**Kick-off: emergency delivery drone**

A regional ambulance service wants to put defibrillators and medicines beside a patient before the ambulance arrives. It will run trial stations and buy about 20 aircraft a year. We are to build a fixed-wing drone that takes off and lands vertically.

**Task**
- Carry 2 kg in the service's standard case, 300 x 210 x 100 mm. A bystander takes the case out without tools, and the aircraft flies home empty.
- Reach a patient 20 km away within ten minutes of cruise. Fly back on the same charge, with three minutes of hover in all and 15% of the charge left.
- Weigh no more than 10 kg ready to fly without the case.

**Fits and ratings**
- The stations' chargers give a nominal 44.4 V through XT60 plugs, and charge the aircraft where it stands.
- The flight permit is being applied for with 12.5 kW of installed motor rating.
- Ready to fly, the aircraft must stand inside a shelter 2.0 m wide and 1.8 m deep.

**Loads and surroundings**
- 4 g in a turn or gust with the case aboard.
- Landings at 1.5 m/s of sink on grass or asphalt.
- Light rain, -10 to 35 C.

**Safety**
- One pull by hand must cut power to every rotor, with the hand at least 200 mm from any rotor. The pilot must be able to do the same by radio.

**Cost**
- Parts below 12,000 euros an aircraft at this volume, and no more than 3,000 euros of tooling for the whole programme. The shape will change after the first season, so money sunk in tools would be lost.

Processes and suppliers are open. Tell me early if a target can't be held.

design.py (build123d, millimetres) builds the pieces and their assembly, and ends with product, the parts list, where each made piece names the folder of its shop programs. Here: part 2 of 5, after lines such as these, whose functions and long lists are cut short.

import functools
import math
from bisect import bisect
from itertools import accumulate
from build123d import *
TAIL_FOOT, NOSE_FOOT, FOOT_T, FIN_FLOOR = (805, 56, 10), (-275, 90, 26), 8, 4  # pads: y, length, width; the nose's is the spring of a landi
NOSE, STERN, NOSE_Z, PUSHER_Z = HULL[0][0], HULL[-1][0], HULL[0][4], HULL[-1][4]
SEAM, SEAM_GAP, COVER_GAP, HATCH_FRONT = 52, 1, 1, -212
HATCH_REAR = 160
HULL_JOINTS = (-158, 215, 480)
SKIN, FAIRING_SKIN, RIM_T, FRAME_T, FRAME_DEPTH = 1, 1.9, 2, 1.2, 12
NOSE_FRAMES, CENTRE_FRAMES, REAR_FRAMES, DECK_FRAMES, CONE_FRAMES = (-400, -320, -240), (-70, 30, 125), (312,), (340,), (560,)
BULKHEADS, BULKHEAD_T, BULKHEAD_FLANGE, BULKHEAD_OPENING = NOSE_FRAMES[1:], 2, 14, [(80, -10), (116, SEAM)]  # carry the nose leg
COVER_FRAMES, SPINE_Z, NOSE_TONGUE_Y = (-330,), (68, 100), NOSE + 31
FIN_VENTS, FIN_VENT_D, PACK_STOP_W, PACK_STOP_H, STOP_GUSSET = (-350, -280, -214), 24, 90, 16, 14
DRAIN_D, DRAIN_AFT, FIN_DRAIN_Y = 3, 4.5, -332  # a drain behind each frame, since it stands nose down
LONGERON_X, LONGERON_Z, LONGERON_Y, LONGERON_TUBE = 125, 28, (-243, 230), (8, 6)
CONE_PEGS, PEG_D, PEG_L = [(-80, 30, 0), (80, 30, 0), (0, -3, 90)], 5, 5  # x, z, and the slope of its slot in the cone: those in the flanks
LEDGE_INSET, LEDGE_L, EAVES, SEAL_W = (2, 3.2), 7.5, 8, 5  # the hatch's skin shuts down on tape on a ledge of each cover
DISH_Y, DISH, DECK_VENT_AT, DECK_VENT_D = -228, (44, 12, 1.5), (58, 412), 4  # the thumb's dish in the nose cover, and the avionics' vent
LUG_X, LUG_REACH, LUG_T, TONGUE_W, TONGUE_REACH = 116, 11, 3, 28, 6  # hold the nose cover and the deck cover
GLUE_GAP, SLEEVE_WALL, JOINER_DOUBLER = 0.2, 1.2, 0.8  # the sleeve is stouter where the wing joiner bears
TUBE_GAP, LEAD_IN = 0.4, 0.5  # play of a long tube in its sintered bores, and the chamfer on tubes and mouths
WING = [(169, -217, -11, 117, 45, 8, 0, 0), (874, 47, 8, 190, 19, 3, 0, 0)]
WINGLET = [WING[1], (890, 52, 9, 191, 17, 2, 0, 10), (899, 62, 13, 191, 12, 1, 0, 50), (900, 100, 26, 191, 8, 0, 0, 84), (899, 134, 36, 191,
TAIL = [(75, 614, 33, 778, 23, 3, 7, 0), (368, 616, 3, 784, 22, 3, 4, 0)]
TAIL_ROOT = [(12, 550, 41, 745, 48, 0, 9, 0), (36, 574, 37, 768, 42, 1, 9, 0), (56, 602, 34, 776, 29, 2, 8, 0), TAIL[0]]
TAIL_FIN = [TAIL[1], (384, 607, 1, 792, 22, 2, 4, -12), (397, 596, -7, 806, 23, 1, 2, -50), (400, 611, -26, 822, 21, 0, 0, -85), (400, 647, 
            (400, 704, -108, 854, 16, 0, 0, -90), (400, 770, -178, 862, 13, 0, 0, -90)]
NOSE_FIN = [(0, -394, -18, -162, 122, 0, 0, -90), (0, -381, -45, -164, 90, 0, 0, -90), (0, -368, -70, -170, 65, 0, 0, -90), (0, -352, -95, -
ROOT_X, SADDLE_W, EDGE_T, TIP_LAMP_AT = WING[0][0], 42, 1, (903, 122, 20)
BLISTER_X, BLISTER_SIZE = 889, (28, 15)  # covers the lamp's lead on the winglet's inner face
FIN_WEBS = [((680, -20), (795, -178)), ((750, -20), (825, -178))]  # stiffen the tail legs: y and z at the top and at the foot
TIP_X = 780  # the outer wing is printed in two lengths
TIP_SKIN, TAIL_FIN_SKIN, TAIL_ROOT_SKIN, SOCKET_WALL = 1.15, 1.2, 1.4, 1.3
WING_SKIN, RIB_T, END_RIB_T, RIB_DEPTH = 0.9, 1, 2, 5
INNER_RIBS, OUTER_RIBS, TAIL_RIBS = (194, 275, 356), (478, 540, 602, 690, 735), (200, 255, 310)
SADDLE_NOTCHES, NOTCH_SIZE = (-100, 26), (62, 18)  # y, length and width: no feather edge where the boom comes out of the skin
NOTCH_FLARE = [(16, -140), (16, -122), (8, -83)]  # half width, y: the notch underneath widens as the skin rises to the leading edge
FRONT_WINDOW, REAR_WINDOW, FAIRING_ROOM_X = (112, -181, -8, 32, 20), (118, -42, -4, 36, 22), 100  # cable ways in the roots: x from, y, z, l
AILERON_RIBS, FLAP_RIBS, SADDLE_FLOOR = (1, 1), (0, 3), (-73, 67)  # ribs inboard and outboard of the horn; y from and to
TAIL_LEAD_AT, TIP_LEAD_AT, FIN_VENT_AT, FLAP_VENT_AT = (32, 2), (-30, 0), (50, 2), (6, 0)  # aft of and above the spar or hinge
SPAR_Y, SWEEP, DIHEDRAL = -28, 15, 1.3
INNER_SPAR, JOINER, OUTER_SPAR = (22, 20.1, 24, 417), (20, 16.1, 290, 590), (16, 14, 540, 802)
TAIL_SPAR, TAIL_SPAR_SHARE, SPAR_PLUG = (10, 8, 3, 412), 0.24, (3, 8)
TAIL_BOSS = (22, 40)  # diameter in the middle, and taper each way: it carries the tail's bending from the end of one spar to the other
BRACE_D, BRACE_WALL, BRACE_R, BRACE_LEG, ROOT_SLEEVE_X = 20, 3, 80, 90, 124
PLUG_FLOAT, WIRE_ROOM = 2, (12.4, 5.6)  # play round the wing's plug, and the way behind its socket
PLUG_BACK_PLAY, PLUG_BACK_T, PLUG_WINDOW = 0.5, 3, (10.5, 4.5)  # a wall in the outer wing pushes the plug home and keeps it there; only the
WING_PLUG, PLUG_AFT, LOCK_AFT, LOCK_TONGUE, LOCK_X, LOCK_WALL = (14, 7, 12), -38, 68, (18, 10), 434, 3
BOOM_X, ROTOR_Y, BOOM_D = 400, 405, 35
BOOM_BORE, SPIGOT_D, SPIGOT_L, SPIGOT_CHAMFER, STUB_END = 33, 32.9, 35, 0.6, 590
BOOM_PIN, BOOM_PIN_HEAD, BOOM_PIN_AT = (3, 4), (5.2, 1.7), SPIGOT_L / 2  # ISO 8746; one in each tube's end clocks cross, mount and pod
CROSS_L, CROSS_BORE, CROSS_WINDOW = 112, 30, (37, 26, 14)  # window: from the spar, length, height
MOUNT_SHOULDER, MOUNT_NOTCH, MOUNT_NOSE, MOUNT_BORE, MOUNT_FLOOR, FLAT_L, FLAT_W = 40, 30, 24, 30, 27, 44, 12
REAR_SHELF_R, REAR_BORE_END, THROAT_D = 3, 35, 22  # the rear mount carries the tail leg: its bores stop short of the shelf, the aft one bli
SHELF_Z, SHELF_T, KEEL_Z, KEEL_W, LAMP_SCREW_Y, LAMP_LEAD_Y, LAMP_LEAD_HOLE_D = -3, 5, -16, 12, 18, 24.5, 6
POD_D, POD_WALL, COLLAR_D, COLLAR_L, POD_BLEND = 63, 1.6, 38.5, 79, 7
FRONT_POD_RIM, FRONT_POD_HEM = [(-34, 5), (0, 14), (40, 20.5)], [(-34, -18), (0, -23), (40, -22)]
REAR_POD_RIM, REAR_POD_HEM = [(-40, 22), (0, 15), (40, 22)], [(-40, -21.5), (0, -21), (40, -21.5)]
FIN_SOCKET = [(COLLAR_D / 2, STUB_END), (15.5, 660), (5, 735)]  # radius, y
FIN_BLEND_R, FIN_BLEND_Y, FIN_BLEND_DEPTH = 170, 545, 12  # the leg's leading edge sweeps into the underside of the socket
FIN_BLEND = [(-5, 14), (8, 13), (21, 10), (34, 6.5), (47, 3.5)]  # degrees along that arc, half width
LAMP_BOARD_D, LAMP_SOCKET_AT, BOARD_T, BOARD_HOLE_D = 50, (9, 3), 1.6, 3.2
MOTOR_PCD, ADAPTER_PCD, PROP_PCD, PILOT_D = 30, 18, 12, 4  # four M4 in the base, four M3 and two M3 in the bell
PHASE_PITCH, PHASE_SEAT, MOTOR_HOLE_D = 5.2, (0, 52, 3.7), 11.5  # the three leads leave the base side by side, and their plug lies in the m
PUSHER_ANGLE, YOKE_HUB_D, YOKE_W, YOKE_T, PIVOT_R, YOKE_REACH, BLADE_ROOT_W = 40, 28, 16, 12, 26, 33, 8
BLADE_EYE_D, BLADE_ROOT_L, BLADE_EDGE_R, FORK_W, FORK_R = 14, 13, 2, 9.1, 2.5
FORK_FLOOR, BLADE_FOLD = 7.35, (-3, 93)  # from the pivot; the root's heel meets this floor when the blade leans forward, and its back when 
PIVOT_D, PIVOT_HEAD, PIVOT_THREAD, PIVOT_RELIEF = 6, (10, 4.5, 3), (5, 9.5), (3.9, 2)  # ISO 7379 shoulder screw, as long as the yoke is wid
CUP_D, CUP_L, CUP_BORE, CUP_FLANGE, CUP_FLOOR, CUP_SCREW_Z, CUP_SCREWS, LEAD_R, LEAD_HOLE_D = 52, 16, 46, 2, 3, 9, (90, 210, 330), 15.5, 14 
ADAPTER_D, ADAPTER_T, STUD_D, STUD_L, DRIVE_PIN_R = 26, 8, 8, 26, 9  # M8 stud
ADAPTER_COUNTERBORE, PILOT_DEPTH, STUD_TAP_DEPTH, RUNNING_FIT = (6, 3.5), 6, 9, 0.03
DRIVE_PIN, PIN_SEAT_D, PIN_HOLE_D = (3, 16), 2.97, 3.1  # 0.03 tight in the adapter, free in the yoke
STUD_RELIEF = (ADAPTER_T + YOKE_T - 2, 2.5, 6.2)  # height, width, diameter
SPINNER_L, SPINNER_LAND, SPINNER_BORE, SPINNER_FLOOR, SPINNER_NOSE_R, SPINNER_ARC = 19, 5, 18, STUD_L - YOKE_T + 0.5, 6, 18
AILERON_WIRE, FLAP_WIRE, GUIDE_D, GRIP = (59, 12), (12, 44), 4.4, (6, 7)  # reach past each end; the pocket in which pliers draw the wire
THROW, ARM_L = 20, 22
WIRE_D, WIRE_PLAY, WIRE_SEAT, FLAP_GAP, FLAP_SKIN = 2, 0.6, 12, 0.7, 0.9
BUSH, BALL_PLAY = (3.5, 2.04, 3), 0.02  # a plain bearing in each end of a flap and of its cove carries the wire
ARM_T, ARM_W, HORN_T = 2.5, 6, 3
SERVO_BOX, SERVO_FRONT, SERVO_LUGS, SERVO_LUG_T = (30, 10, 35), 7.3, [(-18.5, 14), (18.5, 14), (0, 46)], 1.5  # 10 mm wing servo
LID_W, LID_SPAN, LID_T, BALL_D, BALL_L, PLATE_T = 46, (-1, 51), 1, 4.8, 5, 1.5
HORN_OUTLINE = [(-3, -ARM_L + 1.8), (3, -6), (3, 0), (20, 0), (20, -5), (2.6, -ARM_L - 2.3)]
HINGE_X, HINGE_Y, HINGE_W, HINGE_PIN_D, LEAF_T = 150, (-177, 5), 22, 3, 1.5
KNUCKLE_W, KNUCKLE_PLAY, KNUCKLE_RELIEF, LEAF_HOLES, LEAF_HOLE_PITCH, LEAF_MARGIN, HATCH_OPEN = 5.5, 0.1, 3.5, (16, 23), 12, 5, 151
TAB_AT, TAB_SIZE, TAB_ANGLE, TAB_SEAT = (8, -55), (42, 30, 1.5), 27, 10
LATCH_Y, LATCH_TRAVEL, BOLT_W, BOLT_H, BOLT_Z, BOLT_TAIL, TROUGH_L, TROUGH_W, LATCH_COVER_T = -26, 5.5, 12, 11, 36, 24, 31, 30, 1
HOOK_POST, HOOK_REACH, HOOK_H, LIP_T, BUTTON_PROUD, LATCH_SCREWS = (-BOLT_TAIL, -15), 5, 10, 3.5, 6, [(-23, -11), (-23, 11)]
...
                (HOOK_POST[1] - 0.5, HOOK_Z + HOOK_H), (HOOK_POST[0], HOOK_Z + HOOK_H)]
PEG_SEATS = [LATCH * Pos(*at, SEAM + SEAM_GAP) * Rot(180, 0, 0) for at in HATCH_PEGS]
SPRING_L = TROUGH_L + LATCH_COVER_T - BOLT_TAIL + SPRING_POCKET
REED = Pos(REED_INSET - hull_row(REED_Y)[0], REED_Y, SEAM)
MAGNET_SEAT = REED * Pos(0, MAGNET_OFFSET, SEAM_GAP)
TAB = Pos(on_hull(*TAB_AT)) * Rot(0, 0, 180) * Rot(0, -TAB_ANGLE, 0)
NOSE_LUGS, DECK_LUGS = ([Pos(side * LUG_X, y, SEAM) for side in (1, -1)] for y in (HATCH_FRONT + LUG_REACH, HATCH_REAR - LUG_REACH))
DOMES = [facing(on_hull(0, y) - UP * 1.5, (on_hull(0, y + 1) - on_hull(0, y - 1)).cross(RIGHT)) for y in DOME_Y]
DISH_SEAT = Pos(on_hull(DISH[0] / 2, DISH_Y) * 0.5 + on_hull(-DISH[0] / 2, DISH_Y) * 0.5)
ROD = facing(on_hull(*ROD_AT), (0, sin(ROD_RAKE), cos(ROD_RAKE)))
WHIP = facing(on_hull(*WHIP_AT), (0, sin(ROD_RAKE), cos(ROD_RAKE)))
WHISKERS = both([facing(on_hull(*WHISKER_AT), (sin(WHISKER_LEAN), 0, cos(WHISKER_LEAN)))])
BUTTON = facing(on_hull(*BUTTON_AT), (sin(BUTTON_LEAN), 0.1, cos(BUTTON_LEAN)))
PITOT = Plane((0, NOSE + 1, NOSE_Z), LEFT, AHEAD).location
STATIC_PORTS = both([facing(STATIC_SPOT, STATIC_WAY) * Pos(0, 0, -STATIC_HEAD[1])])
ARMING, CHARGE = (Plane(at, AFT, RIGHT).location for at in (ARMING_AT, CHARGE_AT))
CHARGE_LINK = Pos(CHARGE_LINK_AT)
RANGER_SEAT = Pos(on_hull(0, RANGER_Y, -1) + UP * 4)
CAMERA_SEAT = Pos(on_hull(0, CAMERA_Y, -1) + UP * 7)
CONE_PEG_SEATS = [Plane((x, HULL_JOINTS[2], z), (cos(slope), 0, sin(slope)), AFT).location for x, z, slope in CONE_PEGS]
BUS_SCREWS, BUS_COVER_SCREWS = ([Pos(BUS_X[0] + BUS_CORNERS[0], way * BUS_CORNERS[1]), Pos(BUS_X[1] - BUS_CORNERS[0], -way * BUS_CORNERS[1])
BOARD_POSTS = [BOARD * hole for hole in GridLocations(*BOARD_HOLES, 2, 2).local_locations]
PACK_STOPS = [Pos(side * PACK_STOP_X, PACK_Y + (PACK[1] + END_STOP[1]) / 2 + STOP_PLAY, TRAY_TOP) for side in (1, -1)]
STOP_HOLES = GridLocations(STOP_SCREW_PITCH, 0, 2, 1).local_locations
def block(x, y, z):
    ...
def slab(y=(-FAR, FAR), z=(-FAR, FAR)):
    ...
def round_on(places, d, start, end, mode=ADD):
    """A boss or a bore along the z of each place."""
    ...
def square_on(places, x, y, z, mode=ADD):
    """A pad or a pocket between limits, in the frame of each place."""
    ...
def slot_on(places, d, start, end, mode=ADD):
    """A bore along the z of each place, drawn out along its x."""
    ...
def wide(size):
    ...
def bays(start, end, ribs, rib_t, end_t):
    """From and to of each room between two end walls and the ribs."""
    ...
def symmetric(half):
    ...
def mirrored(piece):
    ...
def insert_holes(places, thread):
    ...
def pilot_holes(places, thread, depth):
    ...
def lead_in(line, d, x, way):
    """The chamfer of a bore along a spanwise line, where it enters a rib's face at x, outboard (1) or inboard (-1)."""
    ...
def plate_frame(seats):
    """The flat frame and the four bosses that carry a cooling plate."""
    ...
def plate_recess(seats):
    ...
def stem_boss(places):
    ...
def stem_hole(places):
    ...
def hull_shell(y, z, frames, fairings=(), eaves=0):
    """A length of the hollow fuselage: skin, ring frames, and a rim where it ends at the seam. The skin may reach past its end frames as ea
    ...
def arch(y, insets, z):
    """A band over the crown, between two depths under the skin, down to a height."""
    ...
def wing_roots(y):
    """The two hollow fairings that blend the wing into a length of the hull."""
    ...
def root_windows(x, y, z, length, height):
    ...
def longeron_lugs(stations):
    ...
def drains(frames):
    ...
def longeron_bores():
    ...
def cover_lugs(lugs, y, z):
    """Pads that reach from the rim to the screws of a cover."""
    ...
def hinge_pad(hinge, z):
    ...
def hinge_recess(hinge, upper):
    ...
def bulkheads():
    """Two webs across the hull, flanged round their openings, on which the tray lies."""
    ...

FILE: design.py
def make_hull_nose():
    y, stop = (NOSE, HULL_JOINTS[0]), Pos(0, PACK_Y - PACK[1] / 2 - 2, 0)
    with BuildPart() as room:
        add(curved(NOSE_FIN, 10, FAIRING_SKIN) & slab(z=(-FAR, NOSE_FIN[0][2] - 4)))
        split(bisect_by=Plane(SOLES).offset(FIN_FLOOR))
        square_on([Pos(0, at, 0) for at in BULKHEADS], wide(FAR), wide(BULKHEAD_T), wide(FAR), CUT)
    with BuildPart() as fin:
        add(curved(NOSE_FIN, 10))
        split(bisect_by=Plane(SOLES))
        add(room.part, mode=CUT)
        round_on([SOLES * facing((0, NOSE_FOOT[0], FIN_FLOOR + 4.5), AFT)], 8, *wide(NOSE_FOOT[1] + 6), CUT)  # lets water through the webs
    with BuildPart() as hull:
        add(hull_shell(y, (-FAR, SEAM), NOSE_FRAMES, [fin.part, *wing_roots(y)]))
        with BuildSketch(Plane.XY.offset(TRAY_Z)):
            offset(Polygon(*symmetric(TRAY_OUTLINE), align=None, mode=Mode.PRIVATE), 1, kind=Kind.INTERSECTION)
            with Locations((0, PACK_Y)):
                RectangleRounded(PACK[0] + 2, PACK[1] + 2, 4)
        extrude(amount=SEAM - RIM_T - TRAY_Z - 5, mode=CUT)
        with BuildPart():  # bulkheads, posts, lugs and the pack's gusseted front stop
            bulkheads()
            round_on([Pos(*post, TRAY_Z) for post in TRAY_POSTS], 8, -40, 0)
            square_on([stop], wide(PACK_STOP_W), (-2.5, 0), (-40, PACK_STOP_H))
            square_on([stop * at for at in GridLocations(PACK_STOP_W / 3, 0, 3, 1).local_locations], wide(RIM_T), (-STOP_GUSSET, 0), (-40, PACK_STOP_H - 4))
            longeron_lugs([(LONGERON_Y[0] - 3, NOSE_FRAMES[-1] + 7), (y[1] - 7, y[1])])
            cover_lugs(NOSE_LUGS, wide(14), (-8, 0))
            hinge_pad(HINGES[0], (-10, -SEAM_GAP / 2))
            round_on([PITOT], STEM_D + 6, -STEM_L, 0)
            square_on([CHARGE], wide(XT60[0] + 5), wide(XT60[1] + 5), (3 - XT60[2], 5))
            square_on([CAMERA_SEAT], wide(CAMERA[0] + 4), wide(CAMERA[1] + 4), (-15, 3))
            square_on([CHARGE_LINK], (-30, XT60[0] / 2 + HOLDER_WALL), wide(XT60[1] + 2 * HOLDER_WALL), (-HOLDER_WALL, HOLDER_DEPTH))
            add(hull_body(y, SKIN / 2), mode=KEEP)
        with BuildPart(mode=CUT):  # holes, seats and cable ways
            longeron_bores()
            pilot_holes([Pos(*post, TRAY_Z) for post in TRAY_POSTS], 2.9, 9)
            insert_holes(NOSE_LUGS, 3)
            hinge_recess(HINGES[0], 0)
            round_on([PITOT], STEM_D + GLUE_GAP, -STEM_L - 1, 2)
            square_on([CAMERA_SEAT], wide(CAMERA[0] + GLUE_GAP), wide(CAMERA[1] + GLUE_GAP), (0, 5))
            round_on([CAMERA_SEAT], CAMERA_LENS[0] + GLUE_GAP, -20, 1)
            square_on([CHARGE], wide(XT60[0] + GLUE_GAP), wide(XT60[1] + GLUE_GAP), (-XT60[2], 10))
            square_on([CHARGE_LINK], wide(XT60[0] + GLUE_GAP), wide(XT60[1] + GLUE_GAP), (0, HOLDER_DEPTH))
            square_on([CHARGE_LINK], wide(XT60[5] + 2), wide(XT60[4] + XT60[5] + 2), (-HOLDER_WALL, 0))
            round_on([Pos(0, at, 0) for at in FIN_VENTS], FIN_VENT_D, -50, -28)  # open the fin to the hull
            round_on([Pos(0, FIN_DRAIN_Y, NOSE_FIN[-1][2])], DRAIN_D, -5, 20)
            drains(NOSE_FRAMES[1:])
            root_windows(*FRONT_WINDOW)
    return hull.part


def make_hull_centre():
    y, spars = HULL_JOINTS[:2], both([SPAR.location])
    with BuildPart() as hull:
        add(hull_shell(y, (-FAR, SEAM), CENTRE_FRAMES, wing_roots(y)))
        with BuildPart():  # posts, lugs, the brace's cradle and the latch's trough
            round_on([Pos(*post, FLOOR_Z) for post in FLOOR_POSTS], 7, -50, 0)
            square_on([Pos(0, at, FLOOR_Z) for at in CENTRE_FRAMES[:2]], wide(FLOOR_PROP[0]), (-FLOOR_PROP[1], 0), (-50, 0))
            square_on([Pos(0, at, FLOOR_Z) for at in PAYLOAD_STRAPS], wide(FLOOR_PROP[0]), wide(STRAP_W + STRAP_WAY), (-STRAP_WAY, 0), CUT)
            round_on([Pos(*post, SHELF_LEVEL) for post in SHELF_POSTS if post[1] < y[1]], 7, -50, 0)
            square_on([BRACE], wide(8), wide(BRACE_D + 10), (-40, 0))
            longeron_lugs([(y[0], y[0] + 7), *((at - 2, at + 2) for at in CENTRE_FRAMES), (y[1] - 7, y[1])])
            cover_lugs(DECK_LUGS, wide(14), (-8, 0))
            hinge_pad(HINGES[1], (-10, -SEAM_GAP / 2))
            square_on([LATCH], (-TROUGH_L, 2), wide(TROUGH_W), (BOLT_Z - 2.3, TROUGH_TOP))
            square_on([LATCH], (HOOK_POST[1], 2), wide(TROUGH_W), (BOLT_Z, SEAM))
            square_on([REED], (-15, 5), wide(22), (-6, 0))
            round_on([ARMING], LOOP_PLUG[0] + 4, 3 - LOOP_PLUG[2], 0)
            add(hull_body(y, SKIN / 2), mode=KEEP)
        with BuildPart():  # sleeves for the spars
            round_on(spars, INNER_SPAR[0] + 3 * SLEEVE_WALL, station(SPAR, ROOT_SLEEVE_X), station(SPAR, ROOT_X + 5))
            add(block(wide(2 * ROOT_X - 1), y, (-FAR, FAR)), mode=KEEP)
        with BuildPart(mode=CUT):  # holes, seats and cable ways
            round_on(spars, INNER_SPAR[0] + TUBE_GAP, station(SPAR, INNER_SPAR[2]), station(SPAR, ROOT_X + 10))
            mouth = lead_in(SPAR, INNER_SPAR[0] + TUBE_GAP, ROOT_X, -1)
            add([mouth, mouth.mirror(Plane.YZ)])
            round_on([BRACE * Pos(0, BRACE_R / cos(BRACE_HALF_ANGLE) - BRACE_R, 0) * Rot(0, 90, 0)], BRACE_D + 2 * GLUE_GAP, -6, 6)
            longeron_bores()
            pilot_holes([Pos(*post, FLOOR_Z) for post in FLOOR_POSTS] + [Pos(*post, SHELF_LEVEL) for post in SHELF_POSTS if post[1] < y[1]], 2.9, 9.5)
            insert_holes(DECK_LUGS, 3)
            hinge_recess(HINGES[1], 0)
            square_on([LATCH], (-TROUGH_L - 1, 5), wide(BOLT_W + 0.6), (BOLT_Z - 0.1, TROUGH_TOP))
            pilot_holes([LATCH * Pos(*at, TROUGH_TOP) for at in LATCH_SCREWS], 2.9, 10)
            round_on(PEG_SEATS, PEG_HOLE_D, 0, SEAM - BOLT_Z + 5)
            round_on([ARMING], LOOP_PLUG[0] + GLUE_GAP, -LOOP_PLUG[2], 5)
            square_on([REED], wide(REED_SIZE[0] + GLUE_GAP), wide(REED_SIZE[1] + GLUE_GAP), (-REED_SIZE[2], 1))
            round_on([REED], 4, -12, 0)
            drains((y[0], *CENTRE_FRAMES))
            root_windows(*REAR_WINDOW)
    return hull.part


def make_hull_rear():
    y, posts = HULL_JOINTS[1:], [Pos(*post, SHELF_LEVEL) for post in SHELF_POSTS if post[1] > HULL_JOINTS[1]]
    with BuildPart() as hull:
        add(hull_shell(y, (-FAR, SEAM), REAR_FRAMES))
        with BuildPart():  # posts, lugs and seats
            round_on(posts, 7, -50, 0)
            longeron_lugs([(y[0], LONGERON_Y[1] + 3)])
            plate_frame([BELLY_PLATE])
            square_on([RANGER_SEAT], wide(RANGER[0] + 4), wide(RANGER[1] + 4), (-10, 3))
            stem_boss(STATIC_PORTS)
            round_on(STATIC_PORTS, STATIC_HEAD[0] + 4, -2, 5)
            add(hull_body(y, SKIN / 2), mode=KEEP)
        with Locations(*lifted(CONE_PEG_SEATS, -1)):
            add(make_dowel(PEG_D, PEG_L + 1, LEAD_IN))
        with BuildPart(mode=CUT):  # holes and seats
            longeron_bores()
            pilot_holes(posts, 2.9, 9.5)
            drains((y[0], *REAR_FRAMES))
            plate_recess([BELLY_PLATE])
            stem_hole(STATIC_PORTS)
            round_on(STATIC_PORTS, STATIC_HEAD[0] + GLUE_GAP, 0, 5)
            square_on([RANGER_SEAT], wide(RANGER[0] + GLUE_GAP), wide(RANGER[1] + GLUE_GAP), (0, 5))
            square_on([RANGER_SEAT], wide(RANGER[0] - 5), wide(RANGER[1] - 6), (-10, 1))
    return hull.part


def make_tail_cone():
    y, spars, root_x = (HULL_JOINTS[2], STERN), both([TAIL_LINE.location]), TAIL[0][0]
    with BuildPart() as fairing:
        add(curved(TAIL_ROOT, 10))
        add(curved(TAIL_ROOT, 10, TAIL_ROOT_SKIN) & block((20, root_x - END_RIB_T), (y[0], STERN - 30), (-FAR, FAR)), mode=CUT)
    with BuildPart() as cone:
        add(hull_shell(y, (-FAR, FAR), CONE_FRAMES, [fairing.part, mirrored(fairing.part)]))
        with BuildPart():  # the collar for the pusher's cup and the seat of a dome
            add(slab((STERN - CUP_L - 2, STERN)))
            round_on(DOMES[1:], DOME_D + 4, -3, 5)
            stem_boss(DOMES[1:])
            add(hull_body(y, SKIN / 2), mode=KEEP)
        with BuildPart():  # sleeves for the tail spars, which swell into a boss where they meet
            sleeve_d, start = TAIL_SPAR[0] + 3 * SLEEVE_WALL, station(TAIL_LINE, -2)
            round_on(spars[:1], sleeve_d, start, station(TAIL_LINE, root_x + 3))
            with Locations(*lifted(spars[:1], start)):
                Cone(TAIL_BOSS[0] / 2, sleeve_d / 2, TAIL_BOSS[1], align=STANDING)
            add(block((0, root_x - 0.5), y, (-FAR, FAR)), mode=KEEP)
            mirror(about=Plane.YZ)
        with Locations(*CUP_SCREW_SEATS):
            CounterSinkHole(CLEARANCE[3] / 2, COUNTERSINK_D / 2, 6, 90)
        with BuildPart(mode=CUT):  # bores and seats
            round_on(spars, TAIL_SPAR[0] + TUBE_GAP, station(TAIL_LINE, TAIL_SPAR[2] - 1), station(TAIL_LINE, root_x + 5))
            mouth = lead_in(TAIL_LINE, TAIL_SPAR[0] + TUBE_GAP, root_x, -1)
            add([mouth, mouth.mirror(Plane.YZ)])
            round_on([STERN_FACE], CUP_D + GLUE_GAP, -CUP_L - 0.5, 1)
            round_on([STERN_FACE], CUP_BORE, -CUP_L - 3, 0)
            slot_on(CONE_PEG_SEATS, PEG_D + GLUE_GAP, -1, RIM_T + 0.5)
            round_on(DOMES[1:], DOME_D + GLUE_GAP, 0, 8)
            stem_hole(DOMES[1:])
            drains((y[0], *CONE_FRAMES))
            round_on(both([TAIL_LINE.location * Pos(*TAIL_LEAD_AT)]), 9, station(TAIL_LINE, 25), station(TAIL_LINE, root_x + 3))  # servo leads
    return cone.part


def cover_feet(lugs, way):
    """Feet that reach from a cover's rim to its screws, under the hatch."""
    ends = sorted((way * (LUG_REACH + COVER_GAP / 2), way * (LUG_REACH + 14)))
    cover_lugs(lugs, ends, (SEAM_GAP, SEAM_GAP + LUG_T))
    square_on(lugs, wide(11), sorted((-way * 6, way * (LUG_REACH + 2))), (SEAM_GAP, SEAM_GAP + LUG_T))
    round_on(lugs, 9, 0, SEAM_GAP)


def cover_holes(lugs):
    """The left screw locates a cover; the right one stands in a slot."""
    round_on(lugs[:1], CLEARANCE[3], -1, 8)
    slot_on(lugs[1:], CLEARANCE[3], -1, 8)


def make_nose_cover():
    y, lip = (NOSE, HATCH_FRONT - COVER_GAP / 2), Pos(0, NOSE_TONGUE_Y, SEAM)
    with BuildPart() as cover:
        add(hull_shell(y, (SEAM + SEAM_GAP, FAR), COVER_FRAMES))
        add(arch((y[1] - 1, y[1] + LEDGE_L), LEDGE_INSET, SEAM + SEAM_GAP))
        with BuildPart():  # feet, antenna bosses and the tongue under the hull's rim
            cover_feet(NOSE_LUGS, -1)
            stem_boss(WHISKERS)
            square_on([DISH_SEAT], wide(DISH[0] + 3), wide(DISH[1] + 3), (-DISH[2] - SKIN - 0.2, 5))
            square_on([lip], wide(TONGUE_W), (-TONGUE_REACH - 6, 3), (SEAM_GAP, SEAM_GAP + RIM_T))
            square_on([lip], wide(TONGUE_W), (0, 3), (-RIM_T - 3, SEAM_GAP))
            square_on([lip], wide(TONGUE_W), (-TONGUE_REACH - 2, 0), (-RIM_T - 3, -RIM_T - 0.2))
            add(hull_body((y[0], y[1] + 20), SKIN / 2), mode=KEEP)
        with BuildPart(mode=CUT):  # holes
            cover_holes(NOSE_LUGS)
            stem_hole(WHISKERS)
            with BuildSketch(DISH_SEAT * Pos(0, 0, -DISH[2])):
                SlotOverall(*DISH[:2])
            extrude(amount=10)
    return cover.part


def make_hatch():
    y = (HATCH_FRONT + COVER_GAP / 2, HATCH_REAR - COVER_GAP / 2)
    with BuildPart() as hatch:
        add(hull_shell(y, (SEAM + SEAM_GAP, FAR), (), eaves=EAVES))
        with BuildPart():  # spine, hinge pads, the gusseted lip for the latch and the seats of tab and magnet
            square_on([Pos(0, 0, SEAM)], wide(FRAME_T), (y[0] + EAVES + 1, y[1] - EAVES - 1), SPINE_Z)
            for hinge in HINGES:
                hinge_pad(hinge, (SEAM_GAP / 2, 10))
            square_on([LATCH], (HOOK_POST[1] + 0.5, 2), wide(TROUGH_W), (SEAM + SEAM_GAP, SEAM + SEAM_GAP + LIP_T))
            square_on([LATCH * Pos(0, side * (TROUGH_W / 2 - 3)) for side in (1, -1)], (HOOK_POST[1] + 0.5, 2), wide(FRAME_T), (SEAM + SEAM_GAP + LIP_T, 2 * SEAM))
            square_on([MAGNET_SEAT], (-15, 5), wide(12), (0, 5))
            square_on([TAB], (-12, 8), wide(TAB_SIZE[1] + 5), (-3, 4.5))
            add(hull_body(y, SKIN / 2), mode=KEEP)
        round_on(PEG_SEATS, HATCH_PEG[0], 0, HATCH_PEG[1] / 2)
        with Locations(*lifted(PEG_SEATS, HATCH_PEG[1] / 2)):
            Cone(HATCH_PEG[0] / 2, HATCH_PEG[0] / 5, HATCH_PEG[1] / 2, align=STANDING)
        with BuildPart(mode=CUT):  # recesses
            for hinge in HINGES:
                hinge_recess(hinge, 1)
            round_on([MAGNET_SEAT], MAGNET[0] + GLUE_GAP, -1, MAGNET[1])
            square_on([TAB], (-TAB_SEAT, 20), wide(TAB_SIZE[1] + GLUE_GAP), (-GLUE_GAP / 2, TAB_SIZE[2] + GLUE_GAP / 2))
    return hatch.part


def make_deck_cover():
    y = (HATCH_REAR + COVER_GAP / 2, HULL_JOINTS[2] - COVER_GAP)
    lip = Pos(0, y[1], hull_row(y[1], FRAME_DEPTH)[2])
    with BuildPart() as cover:
        add(hull_shell(y, (SEAM + SEAM_GAP, FAR), DECK_FRAMES))
        add(arch((y[0] - LEDGE_L, y[0] + 1), LEDGE_INSET, SEAM + SEAM_GAP))
        with BuildPart():  # feet, antenna bosses and the tongue under the tail cone's frame
            cover_feet(DECK_LUGS, 1)
            stem_boss([ROD, WHIP, BUTTON, DOMES[0]])
            round_on(DOMES[:1], DOME_D + 4, -3, 5)
            square_on([lip], wide(TONGUE_W), (-RIM_T - 2, 0), (-4.5, 5))
            square_on([lip], wide(TONGUE_W), (0, TONGUE_REACH), (-4.5, -1.3))
            add(hull_body((y[0] - 20, y[1] + 20), SKIN / 2), mode=KEEP)
        with BuildPart(mode=CUT):  # holes
            cover_holes(DECK_LUGS)
            round_on(DOMES[:1], DOME_D + GLUE_GAP, 0, 8)
            stem_hole([ROD, WHIP, BUTTON, DOMES[0]])
            round_on([Pos(on_hull(*DECK_VENT_AT))], DECK_VENT_D, -5, 5)
    return cover.part


# ======== Wings and tail

def panel_room(rows, start, end, ribs, spar, sleeves):
    """The room in a length of panel, between ribs with lightening holes, less the spar's sleeves (tube, x from, x to) and its web."""
    with BuildPart() as room:
        add(straight(rows, start - 1, end + 1, RIB_DEPTH))
        square_on([spar.location], wide(sleeves[0][0] + 4), wide(80), wide(2 * FAR), CUT)
        add([straight(rows, *bay, WING_SKIN) for bay in bays(start, end, ribs, RIB_T, END_RIB_T)])
        square_on([spar.location], wide(WING_SKIN), wide(80), wide(2 * FAR), CUT)
        for tube, first, last in sleeves:
            round_on([spar.location], tube + 2 * SLEEVE_WALL, station(spar, first), station(spar, last), CUT)
    return room.part


def wire_guide(control, mode):
    """The tube that leads a hinge wire from its pocket to the flap."""
    round_on([control.grip], GUIDE_D, -control.wire_length, 0, mode)
    round_on([control.grip], GRIP[0] + 2, -GRIP[1] - 1, 10, mode)


def wire_bore(control, mode):
    round_on([control.grip], WIRE_D + GLUE_GAP, -control.wire_length - 0.3, 0, mode)
    round_on([control.grip], GRIP[0], -GRIP[1], 10, mode)


def control_walls(control):
    """The walls round the flap's cove and the seats of its wire, and the servo's frame."""
    square_on([control.frame], (-control.radii[0] - FLAP_GAP - WING_SKIN, 100), wide(60), (-WIRE_SEAT - 3, control.length + 60))
    square_on([control.lid], wide(LID_W + 4), (LID_SPAN[0] - 2, LID_SPAN[1] + 2), (-3, 10))
    round_on(control.lid_screws, 6, -30, 0)


def control_bay(control):
    """The cove, the bore of the hinge wire and the servo's bay."""
    add(Solid.make_loft([control.cove(w) for w in (-FLAP_GAP, control.length + FLAP_GAP)], ruled=True))
    wire_bore(control, ADD)
    round_on(control.cove_bushes, BUSH[0] + 0.1, 0, BUSH[2])
    square_on([control.lid], wide(LID_W + 0.6), (LID_SPAN[0] - 0.3, LID_SPAN[1] + 0.3), (0, 10))
    square_on([control.lid], wide(SERVO_BOX[0] + 0.6), (1, SERVO_FRONT + SERVO_BOX[2] + 0.3), (-SERVO_BOX[1] - 0.5, 1))
    round_on(control.lid_screws, 9, -LID_T - SERVO_LUG_T, 0)
    pilot_holes(control.lid_screws, 2.2, 10.5)

def flap(control, ribs):
    horn_rib = (control.horn_at - 4, control.horn_at + 4)
    with BuildPart() as surface:
        add(Solid.make_loft([control.section(w) for w in (0, control.length)], ruled=True))
        for start, end, count in ((END_RIB_T, horn_rib[0] + END_RIB_T, ribs[0]), (horn_rib[1] - END_RIB_T, control.length - END_RIB_T, ribs[1])):
            for bay in bays(start, end, [start + (end - start) * k / (count + 1) for k in range(1, count + 1)], RIB_T, END_RIB_T):
                add(Solid.make_loft([control.section(w, FLAP_SKIN) for w in bay], ruled=True), mode=CUT)
        round_on([control.frame], GUIDE_D, 1, control.length - 1)  # leads the wire from bush to bush
        for start, end in ((-1, horn_rib[0] - 1), (horn_rib[1] + 1, control.length + 1)):
            round_on([control.frame * Pos(*FLAP_VENT_AT)], 4.5, start, end, CUT)  # lets the powder out
        round_on([control.frame], WIRE_D + WIRE_PLAY, -1, control.length + 1, CUT)
        round_on(control.flap_bushes, BUSH[0] + 0.1, 0, BUSH[2], CUT)
        square_on([control.horn], (HORN_OUTLINE[2][0] - 0.1, HORN_OUTLINE[3][0] + 0.1), (-12, 0), wide(HORN_T + GLUE_GAP), CUT)
        square_on([control.horn], (0, 4), (-12, -5), wide(HORN_T + GLUE_GAP), CUT)
    return surface.part


@functools.cache
def make_left_inner_wing():
    with BuildPart() as room:
        add(panel_room(WING, ROOT_X, SADDLE[0], INNER_RIBS, SPAR, [(INNER_SPAR[0], ROOT_X - 10, BOOM_X)]))
        with BuildPart(mode=CUT):
            plate_frame(WING_PLATES)
    with BuildPart() as wing:
        add(straight(WING, ROOT_X, SADDLE[0]))
        add(room.part, mode=CUT)
        with BuildPart(mode=CUT):  # the spar's bore and the controllers' bays
            round_on([SPAR.location], INNER_SPAR[0] + TUBE_GAP, station(SPAR, ROOT_X - 10), 0)
            add(lead_in(SPAR, INNER_SPAR[0] + TUBE_GAP, ROOT_X, 1))
            plate_recess(WING_PLATES)
    return wing.part


def make_right_inner_wing():
    return mirrored(make_left_inner_wing())


def saddle_tongues(play):
    """The two tongues that stand out of the saddle into the outer wing: one holds the socket, the other the lock screw."""
    square_on([PLUG_FACE], wide(WING_PLUG[0] + 4 + play), wide(WING_PLUG[1] + 4 + play), (-WING_PLUG[2] - 6, play))
    square_on([LOCK * Rot(-90, 0, 0)], wide(LOCK_TONGUE[0] + play), (0, LOCK_TONGUE[1] + play), (-18, 7 + play))


@functools.cache
def make_left_saddle():
    boom = facing((BOOM_X, 0, 0), AFT)
    with BuildPart() as saddle:
        add(straight(WING, *SADDLE))
        with BuildPart():  # closes the saddle under the boom
            round_on([boom], COLLAR_D, *SADDLE_FLOOR)
            add(slab(z=(-FAR, -6)), mode=KEEP)
        saddle_tongues(0)
        round_on([boom], BOOM_D + GLUE_GAP, -ROTOR_Y, ROTOR_Y, CUT)
        with BuildSketch():
            with Locations(*((BOOM_X, y) for y in SADDLE_NOTCHES)):
                SlotOverall(*NOTCH_SIZE, rotation=90)
        extrude(amount=BOOM_D, mode=CUT)
        with BuildSketch():
            with Locations((BOOM_X, SADDLE_NOTCHES[0])):
                SlotOverall(*NOTCH_SIZE, rotation=90)
            with Locations((BOOM_X, 0)):
                Polygon(*symmetric(NOTCH_FLARE), align=None)
        extrude(amount=-BOOM_D, mode=CUT)
        round_on([SPAR.location], INNER_SPAR[0] + GLUE_GAP, -SADDLE_W, SADDLE_W, CUT)
        round_on(BOOM_PINS[1:3], BOOM_PIN_HEAD[0] + 1, -1, 10, CUT)
        with BuildSketch(Plane.YZ.offset(BOOM_X)):
            with Locations((SPAR_Y, 0)):
                with GridLocations(2 * CROSS_WINDOW[0], 0, 2, 1):
                    SlotOverall(*CROSS_WINDOW[1:])
        extrude(amount=-SADDLE_W, mode=CUT)
        square_on([PLUG_FACE], wide(WING_PLUG[0] + GLUE_GAP), wide(WING_PLUG[1] + GLUE_GAP), (-WING_PLUG[2], 1), CUT)
        square_on([PLUG_FACE], *map(wide, WIRE_ROOM), (-WING_PLUG[2] - 12, 0), CUT)
        round_on([LOCK], 5, -INSERT_L[4] - 2, 0, CUT)
    return saddle.part


def make_right_saddle():
    return mirrored(make_left_saddle())


@functools.cache
def make_left_outer_wing():
    back = WING_PLUG[2] + PLUG_BACK_PLAY
    with BuildPart() as room:
        add(panel_room(WING, SADDLE[1], TIP_X, OUTER_RIBS, SPAR, [(JOINER[0] + JOINER_DOUBLER, BOOM_X, JOINER[3] + 3), (OUTER_SPAR[0], JOINER[3], TIP_X + 10)]))
        with BuildPart(mode=CUT):  # what stays solid
            control_walls(AILERON)
            wire_guide(AILERON, ADD)
            square_on([PLUG_FACE], wide(WING_PLUG[0] + 8), (-20, WING_PLUG[1] / 2 + 4), (-WING_PLUG[2] - 10, back + PLUG_BACK_T))
            square_on([LOCK], wide(LOCK_TONGUE[0] + 4), (-20, 10), (-LOCK_TONGUE[1] - 2, 20))
    with BuildPart() as wing:
        add(straight(WING, SADDLE[1], TIP_X))
        add(room.part, mode=CUT)
        with BuildPart(mode=CUT):  # bores, bays and sockets
            round_on([SPAR.location], JOINER[0] + TUBE_GAP, 0, station(SPAR, JOINER[3] + 1))
            round_on([SPAR.location], OUTER_SPAR[0] + TUBE_GAP, 0, station(SPAR, TIP_X + 10))
            add([lead_in(SPAR, JOINER[0] + TUBE_GAP, SADDLE[1], 1), lead_in(SPAR, OUTER_SPAR[0] + TUBE_GAP, TIP_X, -1)])
            control_bay(AILERON)
            saddle_tongues(0.5)
            square_on([PLUG_FACE], wide(WING_PLUG[0] + PLUG_FLOAT), wide(WING_PLUG[1] + PLUG_FLOAT), (0, back))
            square_on([PLUG_FACE], *map(wide, PLUG_WINDOW), (back, back + PLUG_BACK_T + 1))
            round_on([LOCK], CLEARANCE[4], -1, 5)
            round_on([LOCK], BUTTON_HEAD[4][0] + 1, LOCK_WALL, 20)
    return wing.part


def make_right_outer_wing():
    return mirrored(make_left_outer_wing())


@functools.cache
def make_left_wing_tip():
    with BuildPart() as room:
        add(straight(WING, TIP_X + END_RIB_T, WING[1][0] - 2, WING_SKIN))
        round_on([SPAR.location], OUTER_SPAR[0] + 2 * SLEEVE_WALL, 0, station(SPAR, OUTER_SPAR[3] + 3), CUT)
    with BuildPart() as tip:
        add(straight(WING, TIP_X, WING[1][0]))
        add(curved(WINGLET, 16))
        with BuildSketch(Plane.YZ.offset(BLISTER_X)):
            with Locations(TIP_LAMP_AT[1:]):
                RectangleRounded(*BLISTER_SIZE, 4)
        extrude(amount=WINGLET[2][0] - BLISTER_X - 1)
        add(room.part, mode=CUT)
        add(curved(WINGLET, 16, TIP_SKIN, 6) & block((WING[1][0] + 0.5, FAR), (0, FAR), (-FAR, FAR)), mode=CUT)
        round_on([facing(on_chord(WING, WING[1][0], 0.4), LEFT)], 11, -4, 2, CUT)
        round_on([SPAR.location], OUTER_SPAR[0] + GLUE_GAP, 0, station(SPAR, OUTER_SPAR[3] + 1), CUT)
        round_on([SPAR.location * Pos(*TIP_LEAD_AT)], 9, 0, station(SPAR, TIP_X + 6, TIP_LEAD_AT[0]), CUT)  # the lamp's lead
        round_on([TIP_LAMP], STEM_D + GLUE_GAP, -6, 10, CUT)
        square_on([Pos(0, *TIP_LAMP_AT[1:])], (BLISTER_X + TIP_SKIN, TIP_LAMP_AT[0] - 5.5), (-11, 4), (-10, 4), CUT)
    return tip.part


def make_right_wing_tip():
    return mirrored(make_left_wing_tip())


@functools.cache
def make_left_aileron():
    return flap(AILERON, AILERON_RIBS)


def make_right_aileron():
    return mirrored(make_left_aileron())


@functools.cache
def make_left_tail_panel():
    start, end = TAIL[0][0], TAIL[1][0]
    with BuildPart() as room:
        add(panel_room(TAIL, start, end, TAIL_RIBS, TAIL_LINE, [(TAIL_SPAR[0], start - 10, end + 10)]))
        with BuildPart(mode=CUT):  # what stays solid
            control_walls(FLAP)
    with BuildPart() as panel:
        add(straight(TAIL, start, end))
        add(room.part, mode=CUT)
        with BuildPart(mode=CUT):  # the spar's bore, the cove and the servo's bay
            round_on([TAIL_LINE.location], TAIL_SPAR[0] + TUBE_GAP, -10, station(TAIL_LINE, end + 10))
            add(lead_in(TAIL_LINE, TAIL_SPAR[0] + TUBE_GAP, end, -1))
            control_bay(FLAP)
    return panel.part


def make_right_tail_panel():
    return mirrored(make_left_tail_panel())


@functools.cache
def make_left_tail_flap():
    return flap(FLAP, FLAP_RIBS)


def make_right_tail_flap():
    return mirrored(make_left_tail_flap())


@functools.cache
def make_left_tail_fin():
    boom, start, root_x = Axis((BOOM_X, 0, 0), AFT), ROTOR_Y + COLLAR_L + GLUE_GAP, TAIL[1][0]
    with BuildPart() as room:
        add(curved(TAIL_FIN, 24, TAIL_FIN_SKIN) & block((root_x + END_RIB_T, FAR), (0, FAR), (-FAR, FAR)))
        split(bisect_by=Plane(SOLES).offset(FIN_FLOOR))
        for top, bottom in ((Vector(BOOM_X, *a), Vector(BOOM_X, *b)) for a, b in FIN_WEBS):
            square_on([Plane(top, LEFT, bottom - top).location], wide(BOOM_D), wide(FRAME_T), (0, (bottom - top).length), CUT)
        round_on([TAIL_LINE.location], TAIL_SPAR[0] + 3 * SLEEVE_WALL, 0, FAR, CUT)
        wire_guide(FLAP, CUT)
    with BuildPart() as fin:
        add(curved(TAIL_FIN, 24))
        split(bisect_by=Plane(SOLES))
        with BuildSketch(Plane.XY.shift_origin((BOOM_X, 0, 0))):
            with BuildLine():
                Spline(*FIN_SOCKET, tangents=((0, 1), (-0.2, 1)))
                Polyline(FIN_SOCKET[-1], (0, FIN_SOCKET[-1][1]), (0, start), (COLLAR_D / 2, start), FIN_SOCKET[0])
            make_face()
        revolve(axis=boom)
        for angle, half in FIN_BLEND:
            with BuildSketch(Pos(BOOM_X, FIN_BLEND_Y, -COLLAR_D / 2 - FIN_BLEND_R) * Rot(90 - angle, 0, 0) * Pos(0, FIN_BLEND_R + FIN_BLEND_DEPTH + 0.3)):
                Ellipse(half, FIN_BLEND_DEPTH)
        loft()
        add(room.part, mode=CUT)
        round_on([facing(boom.position, AFT)], BOOM_D + GLUE_GAP, start - 1, STUB_END + 1, CUT)
        with Locations(facing((BOOM_X, STUB_END, 0), AFT)):
            Cone(BOOM_D / 2 - 0.5, FIN_SOCKET[1][0] - SOCKET_WALL, FIN_SOCKET[1][1] - STUB_END, align=STANDING, mode=CUT)
        round_on([TAIL_LINE.location], TAIL_SPAR[0] + TUBE_GAP, 0, FAR, CUT)
        wire_bore(FLAP, CUT)
        round_on([TAIL_LINE.location * Pos(*FIN_VENT_AT)], 8, 0, station(TAIL_LINE, root_x + 6), CUT)  # lets the powder out
    return fin.part


def make_right_tail_fin():
    return mirrored(make_left_tail_fin())


def pod(ends, rim, hem):
    """A cup round the motor, blended into a collar on each boom tube."""
    with BuildPart() as cup:
        Cylinder(POD_D / 2, 2 * POD_D)
        collars = [facing((0, 0, 0), AFT * end) for end in ends]
        round_on(collars, COLLAR_D, 0, COLLAR_L)
        fillet([edge for edge in cup.edges() if edge.geom_type not in (GeomType.LINE, GeomType.CIRCLE)], POD_BLEND)
        for line, way in ((rim, 1), (hem, -1)):
            with BuildSketch(Plane.YZ):
                with BuildLine():
                    ThreePointArc(*line)
                    Polyline(line[0], (line[0][0], way * 2 * POD_D), (line[2][0], way * 2 * POD_D), line[2])
                make_face()
            extrude(amount=POD_D, both=True, mode=CUT)
        Cylinder(POD_D / 2 - POD_WALL, 2 * POD_D, mode=CUT)
        round_on(collars, BOOM_D + GLUE_GAP, 0, COLLAR_L, CUT)
        chamfer([edge for edge in cup.edges().filter_by(GeomType.CIRCLE) if abs(abs(edge.arc_center.Y) - COLLAR_L) < 0.01], 0.4)
        round_on([Pos(0, MOUNT_PIN_Y)], BOOM_PIN_HEAD[0] + GLUE_GAP, -COLLAR_D, 0, CUT)  # sits on the head of the mount's pin
    return cup.part


def make_front_pod():
    return pod((1,), FRONT_POD_RIM, FRONT_POD_HEM)


def make_rear_pod():
    return pod((1, -1), REAR_POD_RIM, REAR_POD_HEM)


def make_spar_plug():
    """Closes the hole through which the tail spar goes in."""
    with BuildPart() as plug:
        round_on([Pos()], TAIL_SPAR[0], 0, SPAR_PLUG[0])
        round_on([Pos()], TAIL_SPAR[1] - GLUE_GAP, -SPAR_PLUG[1], 0)
    return plug.part


# ======== Turned and milled pieces

def turned(points, axis=Axis.Z):
    """Revolves an outline of (radius, length) points about z or y."""
    with BuildSketch(Plane.XZ if axis == Axis.Z else Plane.XY) as outline:
        Polygon(*points, align=None)
    revolve(outline.sketch.face(), axis)


def spigot(shoulder, bore):
    """The outline of a spigot for a boom tube, from its shoulder to its bore."""
    end, r = shoulder + SPIGOT_L, SPIGOT_D / 2
    return [(BOOM_D / 2, shoulder), (r, shoulder), (r, end - SPIGOT_CHAMFER), (r - SPIGOT_CHAMFER, end), (bore / 2, end)]


def other_end(outline):
    return [(r, -y) for r, y in reversed(outline)]


def make_boom_cross():
    """Joins the two boom tubes to the spar, and lets the leads into them."""
    end = spigot(CROSS_L / 2, CROSS_BORE)
    with BuildPart() as cross:
        turned(other_end(end) + end, Axis.Y)
        round_on([facing((0, 0, 0), (cos(SWEEP), sin(SWEEP), 0))], INNER_SPAR[0] + 0.1, -BOOM_D, BOOM_D, CUT)
        with BuildSketch(Plane.YZ):
            with GridLocations(2 * CROSS_WINDOW[0], 0, 2, 1):
                SlotOverall(*CROSS_WINDOW[1:])
        extrude(amount=BOOM_D, both=True, mode=CUT)
        round_on([Pos(CROSS_PIN_X, way * CROSS_PIN_Y) for way in (1, -1)], BOOM_PIN[0], -BOOM_D, BOOM_D, CUT)
    return cross.part


def motor_shelf(corner=0):
    """Mills a round bar down to the shelf that carries a motor, with a keel below for the lamp."""
    with BuildSketch(Plane.YZ) as notch:
        with Locations((0, SHELF_Z)):
            Rectangle(2 * MOUNT_NOTCH, BOOM_D, align=(Align.CENTER, Align.MIN))
        if corner:
            fillet(notch.vertices().group_by(Axis.Y)[0], corner)
    extrude(notch.sketch, BOOM_D, both=True, mode=CUT)
    square_on([Pos()], wide(BOOM_D + 2), wide(LAMP_BOARD_D + 2), (-BOOM_D, KEEL_Z), CUT)
    with BuildSketch(Plane.XY.offset(SHELF_Z - SHELF_T)) as flats:
        with GridLocations(KEEL_W + FLAT_W, 0, 2, 1):
            SlotOverall(FLAT_L, FLAT_W, rotation=90)
    extrude(flats.sketch, -BOOM_D, mode=CUT)
    round_on(MOTOR_HOLES, CLEARANCE[4], -BOOM_D, 0, CUT)
    round_on(LAMP_HOLES, 3, -BOOM_D, 0, CUT)
    round_on([Pos(0, LAMP_LEAD_Y)], LAMP_LEAD_HOLE_D, -BOOM_D, 0, CUT)
    round_on([Pos(0, MOUNT_PIN_Y)], BOOM_PIN[0], -BOOM_D, 0, CUT)


def make_front_mount():
    with BuildPart() as mount:
        turned([(0, -MOUNT_NOSE), (BOOM_D / 2 - 1, -MOUNT_NOSE), (BOOM_D / 2, 1 - MOUNT_NOSE), *spigot(MOUNT_SHOULDER, MOUNT_BORE), (MOUNT_BORE / 2, MOUNT_FLOOR), (0, MOUNT_FLOOR)], Axis.Y)
        motor_shelf()
    return mount.part


def make_rear_mount():
    end = [*spigot(MOUNT_SHOULDER, MOUNT_BORE), (MOUNT_BORE / 2, REAR_BORE_END), (0, REAR_BORE_END)]
    with BuildPart() as mount:
        turned(other_end(end) + end, Axis.Y)
        round_on([facing((0, 0, 0), AFT)], THROAT_D, MOUNT_FLOOR, REAR_BORE_END, CUT)
        motor_shelf(REAR_SHELF_R)
    return mount.part


def make_pusher_cup():
    rim, floor = hull_row(STERN)[0], CUP_FLANGE - CUP_FLOOR
    with BuildPart() as cup:
        turned([(0, CUP_FLANGE), (rim, CUP_FLANGE), (rim, 0), (CUP_D / 2, 0), (CUP_D / 2, SPIGOT_CHAMFER - CUP_L), (CUP_D / 2 - SPIGOT_CHAMFER, -CUP_L),
                (CUP_BORE / 2, -CUP_L), (CUP_BORE / 2, floor), (0, floor)])
        round_on(MOTOR_HOLES, CLEARANCE[4], floor, CUP_FLANGE, CUT)
        round_on(VENT_HOLES, MOTOR_HOLE_D, floor, CUP_FLANGE, CUT)
        round_on([Pos(LEAD_R, 0)], LEAD_HOLE_D, floor, CUP_FLANGE, CUT)
        round_on([STERN_FACE.inverse() * seat for seat in CUP_SCREW_SEATS], 3, -10, 0, CUT)
    return cup.part


def make_prop_adapter():
    top, r, seat, (relief, width, root) = ADAPTER_T + STUD_L, STUD_D / 2, (STUD_D - RUNNING_FIT) / 2, STUD_RELIEF
    with BuildPart() as adapter:
        turned([(0, 0), (ADAPTER_D / 2, 0), (ADAPTER_D / 2, ADAPTER_T), (seat, ADAPTER_T), (seat, relief), (root / 2, relief), (root / 2, relief + width), (r, relief + width),
                (r, top - 1), (r - 1, top), (0, top)])
        round_on([Pos()], PILOT_D, 0, PILOT_DEPTH, CUT)
        round_on([Pos(0, 0, top)], 3, -STUD_TAP_DEPTH, 0, CUT)
        with Locations(*(Pos(0, 0, ADAPTER_T) * hole for hole in ADAPTER_HOLES)):
            CounterBoreHole(CLEARANCE[3] / 2, ADAPTER_COUNTERBORE[0] / 2, ADAPTER_COUNTERBORE[1])
        round_on(DRIVE_PINS, PIN_SEAT_D, 0, ADAPTER_T, CUT)
    return adapter.part


def make_yoke():
    """Carries the two blades in its forks, whose floors end their swing either way."""
    with BuildPart() as yoke:
        with BuildSketch() as plan:
            Circle(YOKE_HUB_D / 2)
            RectangleRounded(2 * YOKE_REACH, YOKE_W, 2)
            fillet([v for v in plan.vertices() if abs(v.X) < YOKE_HUB_D / 2 and abs(v.Y) > 1], 4)
            with GridLocations(2 * YOKE_REACH, 0, 2, 1):
                RectangleRounded(2 * (YOKE_REACH - PIVOT_R + FORK_FLOOR), FORK_W, FORK_R, mode=CUT)
        extrude(amount=YOKE_T)
        with Locations(Rot(180, 0, 0)):
            CounterSinkHole(STUD_D / 2, STUD_D / 2 + LEAD_IN, YOKE_T, 90)
        round_on(DRIVE_PINS, PIN_HOLE_D, 0, YOKE_T, CUT)
        round_on([facing((side * PIVOT_R, 0, YOKE_T / 2), AFT) for side in (1, -1)], PIVOT_D, -YOKE_W, YOKE_W, CUT)
    return yoke.part


def make_spinner():
    r, floor = ADAPTER_D / 2, SPINNER_FLOOR
    with BuildPart() as spinner:
        with BuildSketch(Plane.XZ):
            with BuildLine():
                Polyline((SPINNER_NOSE_R, SPINNER_L), (CLEARANCE[3] / 2, SPINNER_L), (CLEARANCE[3] / 2, floor), (SPINNER_BORE / 2, floor), (SPINNER_BORE / 2, 0), (r, 0), (r, SPINNER_LAND))
                RadiusArc((r, SPINNER_LAND), (SPINNER_NOSE_R, SPINNER_L), -SPINNER_ARC)
            make_face()
        revolve(axis=Axis.Z)
    return spinner.part


def make_latch_bolt():
    """A push button with a hook, whose ramp lets the hatch snap shut over it."""
    with BuildPart() as bolt:
        with BuildSketch(Plane.XZ):
            Polygon(*BOLT_OUTLINE, align=None)
            with Locations(*BOLT_RELIEFS):
                Circle(RELIEF_D / 2, mode=CUT)
        extrude(amount=BOLT_W / 2, both=True)
        round_on([facing((HOOK_POST[0], 0, SPRING_Z), LEFT)], SPRING_D + 0.5, 0, SPRING_POCKET, CUT)
    return bolt.part


# ======== Wire, tube and sheet

def tube(outside, inside, length):
    with BuildPart() as piece:
        with BuildSketch():
            Circle(outside / 2)
            if inside:
                Circle(inside / 2, mode=CUT)
        extrude(amount=length)
    return piece.part


def carbon_tube(name):
    """A tube as it is bought: cut, chamfered, and for a boom drilled at both ends in one line."""
    outside, inside, length = CARBON[name]
    with BuildPart() as piece:
        add(tube(outside, inside, length))
        chamfer(piece.edges().filter_by(GeomType.CIRCLE).group_by(SortBy.RADIUS)[-1], LEAD_IN)
        if "boom" in name:
            round_on([facing((0, 0, z), AFT) for z in (BOOM_PIN_AT, length - BOOM_PIN_AT)], BOOM_PIN[0], 0, outside, CUT)
    return piece.part


def spar_size(size, line=SPAR):
    return *size[:2], round(station(line, size[3]) - station(line, size[2]))


def spar_places(size, line=SPAR, along=0):
    return both([line.location * Pos(0, 0, station(line, size[2]) + along)])


def boom_places(y):
    return both([Plane((BOOM_X, y[0], 0), LEFT, AFT).location], "x")


CARBON = {"Front boom": (BOOM_D, BOOM_BORE, FRONT_BOOM[1] - FRONT_BOOM[0]), "Rear boom": (BOOM_D, BOOM_BORE, REAR_BOOM[1] - REAR_BOOM[0]),
          "Tail stub": (BOOM_D, BOOM_BORE, TAIL_STUB[1] - TAIL_STUB[0]), "Longeron": (*LONGERON_TUBE, LONGERON_Y[1] - LONGERON_Y[0]),
          "Inner spar": spar_size(INNER_SPAR), "Wing joiner": spar_size(JOINER), "Outer spar": spar_size(OUTER_SPAR), "Tail spar": spar_size(TAIL_SPAR, TAIL_LINE)}


def make_spar_brace():
    """Joins the two swept spars on the centre line."""
    ends = [(side * BRACE_END * cos(BRACE_HALF_ANGLE), BRACE_END * sin(BRACE_HALF_ANGLE)) for side in (-1, 1)]
    with BuildPart() as brace:
        with BuildLine() as path:
            FilletPolyline(ends[0], (0, 0), ends[1], radius=BRACE_R)
        with BuildSketch(Plane(ends[0], z_dir=-Vector(ends[0]))):
            Circle(BRACE_D / 2)
            Circle(BRACE_D / 2 - BRACE_WALL, mode=CUT)
        sweep(path=path.line)
        chamfer([face.outer_wire().edge() for face in brace.faces().filter_by(GeomType.PLANE)], LEAD_IN)
    return brace.part


def make_aileron_wire():
    return make_dowel(WIRE_D, AILERON.wire_length, LEAD_IN)


def make_flap_wire():
    return make_dowel(WIRE_D, FLAP.wire_length, LEAD_IN)


def make_latch_spring():
    return tube(SPRING_D, SPRING_D - 2 * SPRING_WIRE, SPRING_L)


def make_latch_cover():
    """Keeps the bolt in its trough, ends its travel and seats its spring."""
    t = LATCH_COVER_T
    with BuildPart() as cover:
        with BuildSketch(Plane.XZ):
            with BuildLine():
                FilletPolyline((HOOK_POST[1] - 1, TROUGH_TOP + t / 2), (-TROUGH_L - 1.5 * t, TROUGH_TOP + t / 2), (-TROUGH_L - 1.5 * t, BOLT_Z), radius=1.5 * t)
                offset(amount=t / 2, side=Side.BOTH, kind=Kind.INTERSECTION)
            make_face()
            with Locations((HOOK_POST[1] - 1, BOLT_Z)):
                Rectangle(40, 40, align=(Align.MAX, Align.MIN), mode=KEEP)
        extrude(amount=TROUGH_W / 2, both=True)
        square_on([Pos(0, 0, TROUGH_TOP)], (HOOK_POST[0] - LATCH_TRAVEL, 0), wide(BOLT_W + 0.6), (-1, 2), CUT)
        round_on([Pos(*at, TROUGH_TOP) for at in LATCH_SCREWS], CLEARANCE[2.9], -1, 2, CUT)
    return cover.part


def hinge_leaf(upper, knuckles):
    """A leaf of stainless strip, curled round the pin in the lanes (y from, y to) of its knuckles."""
    r, way, length = KNUCKLE_R, 1 if upper else -1, LEAF_HOLES[upper] + LEAF_MARGIN
    with BuildPart() as leaf:
        with BuildSketch(Plane.XZ):
            Circle(r + LEAF_T)
            Circle(r, mode=CUT)
            Polygon((0, 0), (-5, 0), (-5, way * 5), (0, way * 5), align=None, mode=CUT)
            Polygon((0, way * r), (0, way * (r + LEAF_T)), (-length, way * (r + LEAF_T)), (-length, way * r), align=None)
        extrude(amount=HINGE_W / 2, both=True)
        lanes = [-HINGE_W, *(y for lane in knuckles for y in lane), HINGE_W]
        for gap in zip(lanes[::2], lanes[1::2]):
            square_on([Pos()], (-KNUCKLE_RELIEF, 5), gap, wide(10), CUT)
        round_on([Pos(-LEAF_HOLES[upper], side * LEAF_HOLE_PITCH / 2) for side in (1, -1)], CLEARANCE[3], -5, 5, CUT)
    return leaf.part


FORK_LANES = [(-HINGE_W / 2, KNUCKLE_W - HINGE_W / 2), (HINGE_W / 2 - KNUCKLE_W, HINGE_W / 2)]
TONGUE_LANES = [wide(HINGE_W - 2 * KNUCKLE_W - 0.5)]


def make_hull_leaf():
    return hinge_leaf(0, FORK_LANES)


def make_hatch_leaf():
    return hinge_leaf(1, TONGUE_LANES)


def make_horn():
    with BuildPart() as horn:
        with BuildSketch():
            Polygon(*HORN_OUTLINE, align=None)
            with Locations((0, -ARM_L)):
                Circle(3.5)
                Circle(1, mode=CUT)
        extrude(amount=HORN_T / 2, both=True)
    return horn.part


def make_servo_lid():
    with BuildPart() as lid:
        with BuildSketch():
            with Locations((0, sum(LID_SPAN) / 2)):
                RectangleRounded(LID_W, LID_SPAN[1] - LID_SPAN[0], 2)
            with Locations((0, (BALL_L + ARM_T) / 2)):
                RectangleRounded(16, ARM_T + 1.5, 1, mode=CUT)
            with Locations(*SERVO_LUGS):
                Circle(CLEARANCE[2.2] / 2, mode=CUT)
        extrude(amount=LID_T)
    return lid.part


def make_cooling_plate():
    with BuildPart() as plate:
        with BuildSketch():
            RectangleRounded(*ESC_PLATE, 2)
            with Locations(*PLATE_HOLES):
                Circle(CLEARANCE[2.9] / 2, mode=CUT)
            with Locations(*ESC_HOLES):
                Circle(CLEARANCE[3] / 2, mode=CUT)
        extrude(amount=-PLATE_T)
    return plate.part


def make_avionics_shelf():
    with BuildPart() as shelf:
        with BuildSketch() as plan:
            Polygon(*symmetric(SHELF_OUTLINE), align=None)
            fillet(plan.vertices(), 5)
            with Locations(*SHELF_POSTS):
                Circle(CLEARANCE[2.9] / 2, mode=CUT)
            with Locations(*(tuple(post.position)[:2] for post in BOARD_POSTS)):
                Circle(STANDOFF_D / 2, mode=CUT)
            for at, size in SHELF_WINDOWS.items():
                with Locations(at):
                    RectangleRounded(*size, 6, mode=CUT)
        extrude(amount=PLATE_T)
    return shelf.part


def windows(y, grid, size):
    with Locations((0, y)):
        with GridLocations(*grid):
            RectangleRounded(*size, mode=CUT)


def strap_slots(straps, width):
    with Locations(*((side * (width + STRAP_T) / 2, y) for side in (1, -1) for y in straps)):
        SlotOverall(STRAP_W + 6, 4, rotation=90, mode=CUT)

def stop_holes(stops):
    with Locations(*(tuple(hole.position)[:2] for hole in each(stops, STOP_HOLES))):
        Circle(CLEARANCE[2.9] / 2, mode=CUT)


def make_battery_tray():
    with BuildPart() as tray:
        with BuildSketch() as plan:
            Polygon(*symmetric(TRAY_OUTLINE), align=None)
            fillet(plan.vertices(), 5)
            with Locations(*((side * FLOOR_HALF, y) for side in (1, -1) for y in BULKHEADS)):
                RectangleRounded(2 * (FLOOR_HALF - BULKHEAD_OPENING[0][0] + 0.5), BULKHEAD_FLANGE + 3, 2, mode=CUT)
            strap_slots(PACK_STRAPS, PACK[0])
            stop_holes(PACK_STOPS)
            with Locations(*TRAY_POSTS):
                Circle(CLEARANCE[2.9] / 2, mode=CUT)
            with Locations(*(Pos(0, BUS_Y) * screw for screw in BUS_SCREWS)):
                Circle(CLEARANCE[2.2] / 2, mode=CUT)
            with Locations(MODEM_AT):
                RectangleRounded(*MODEM_WINDOW, mode=CUT)
            windows(PACK_Y, *TRAY_WINDOWS)
        extrude(amount=DECK_T)
    return tray.part
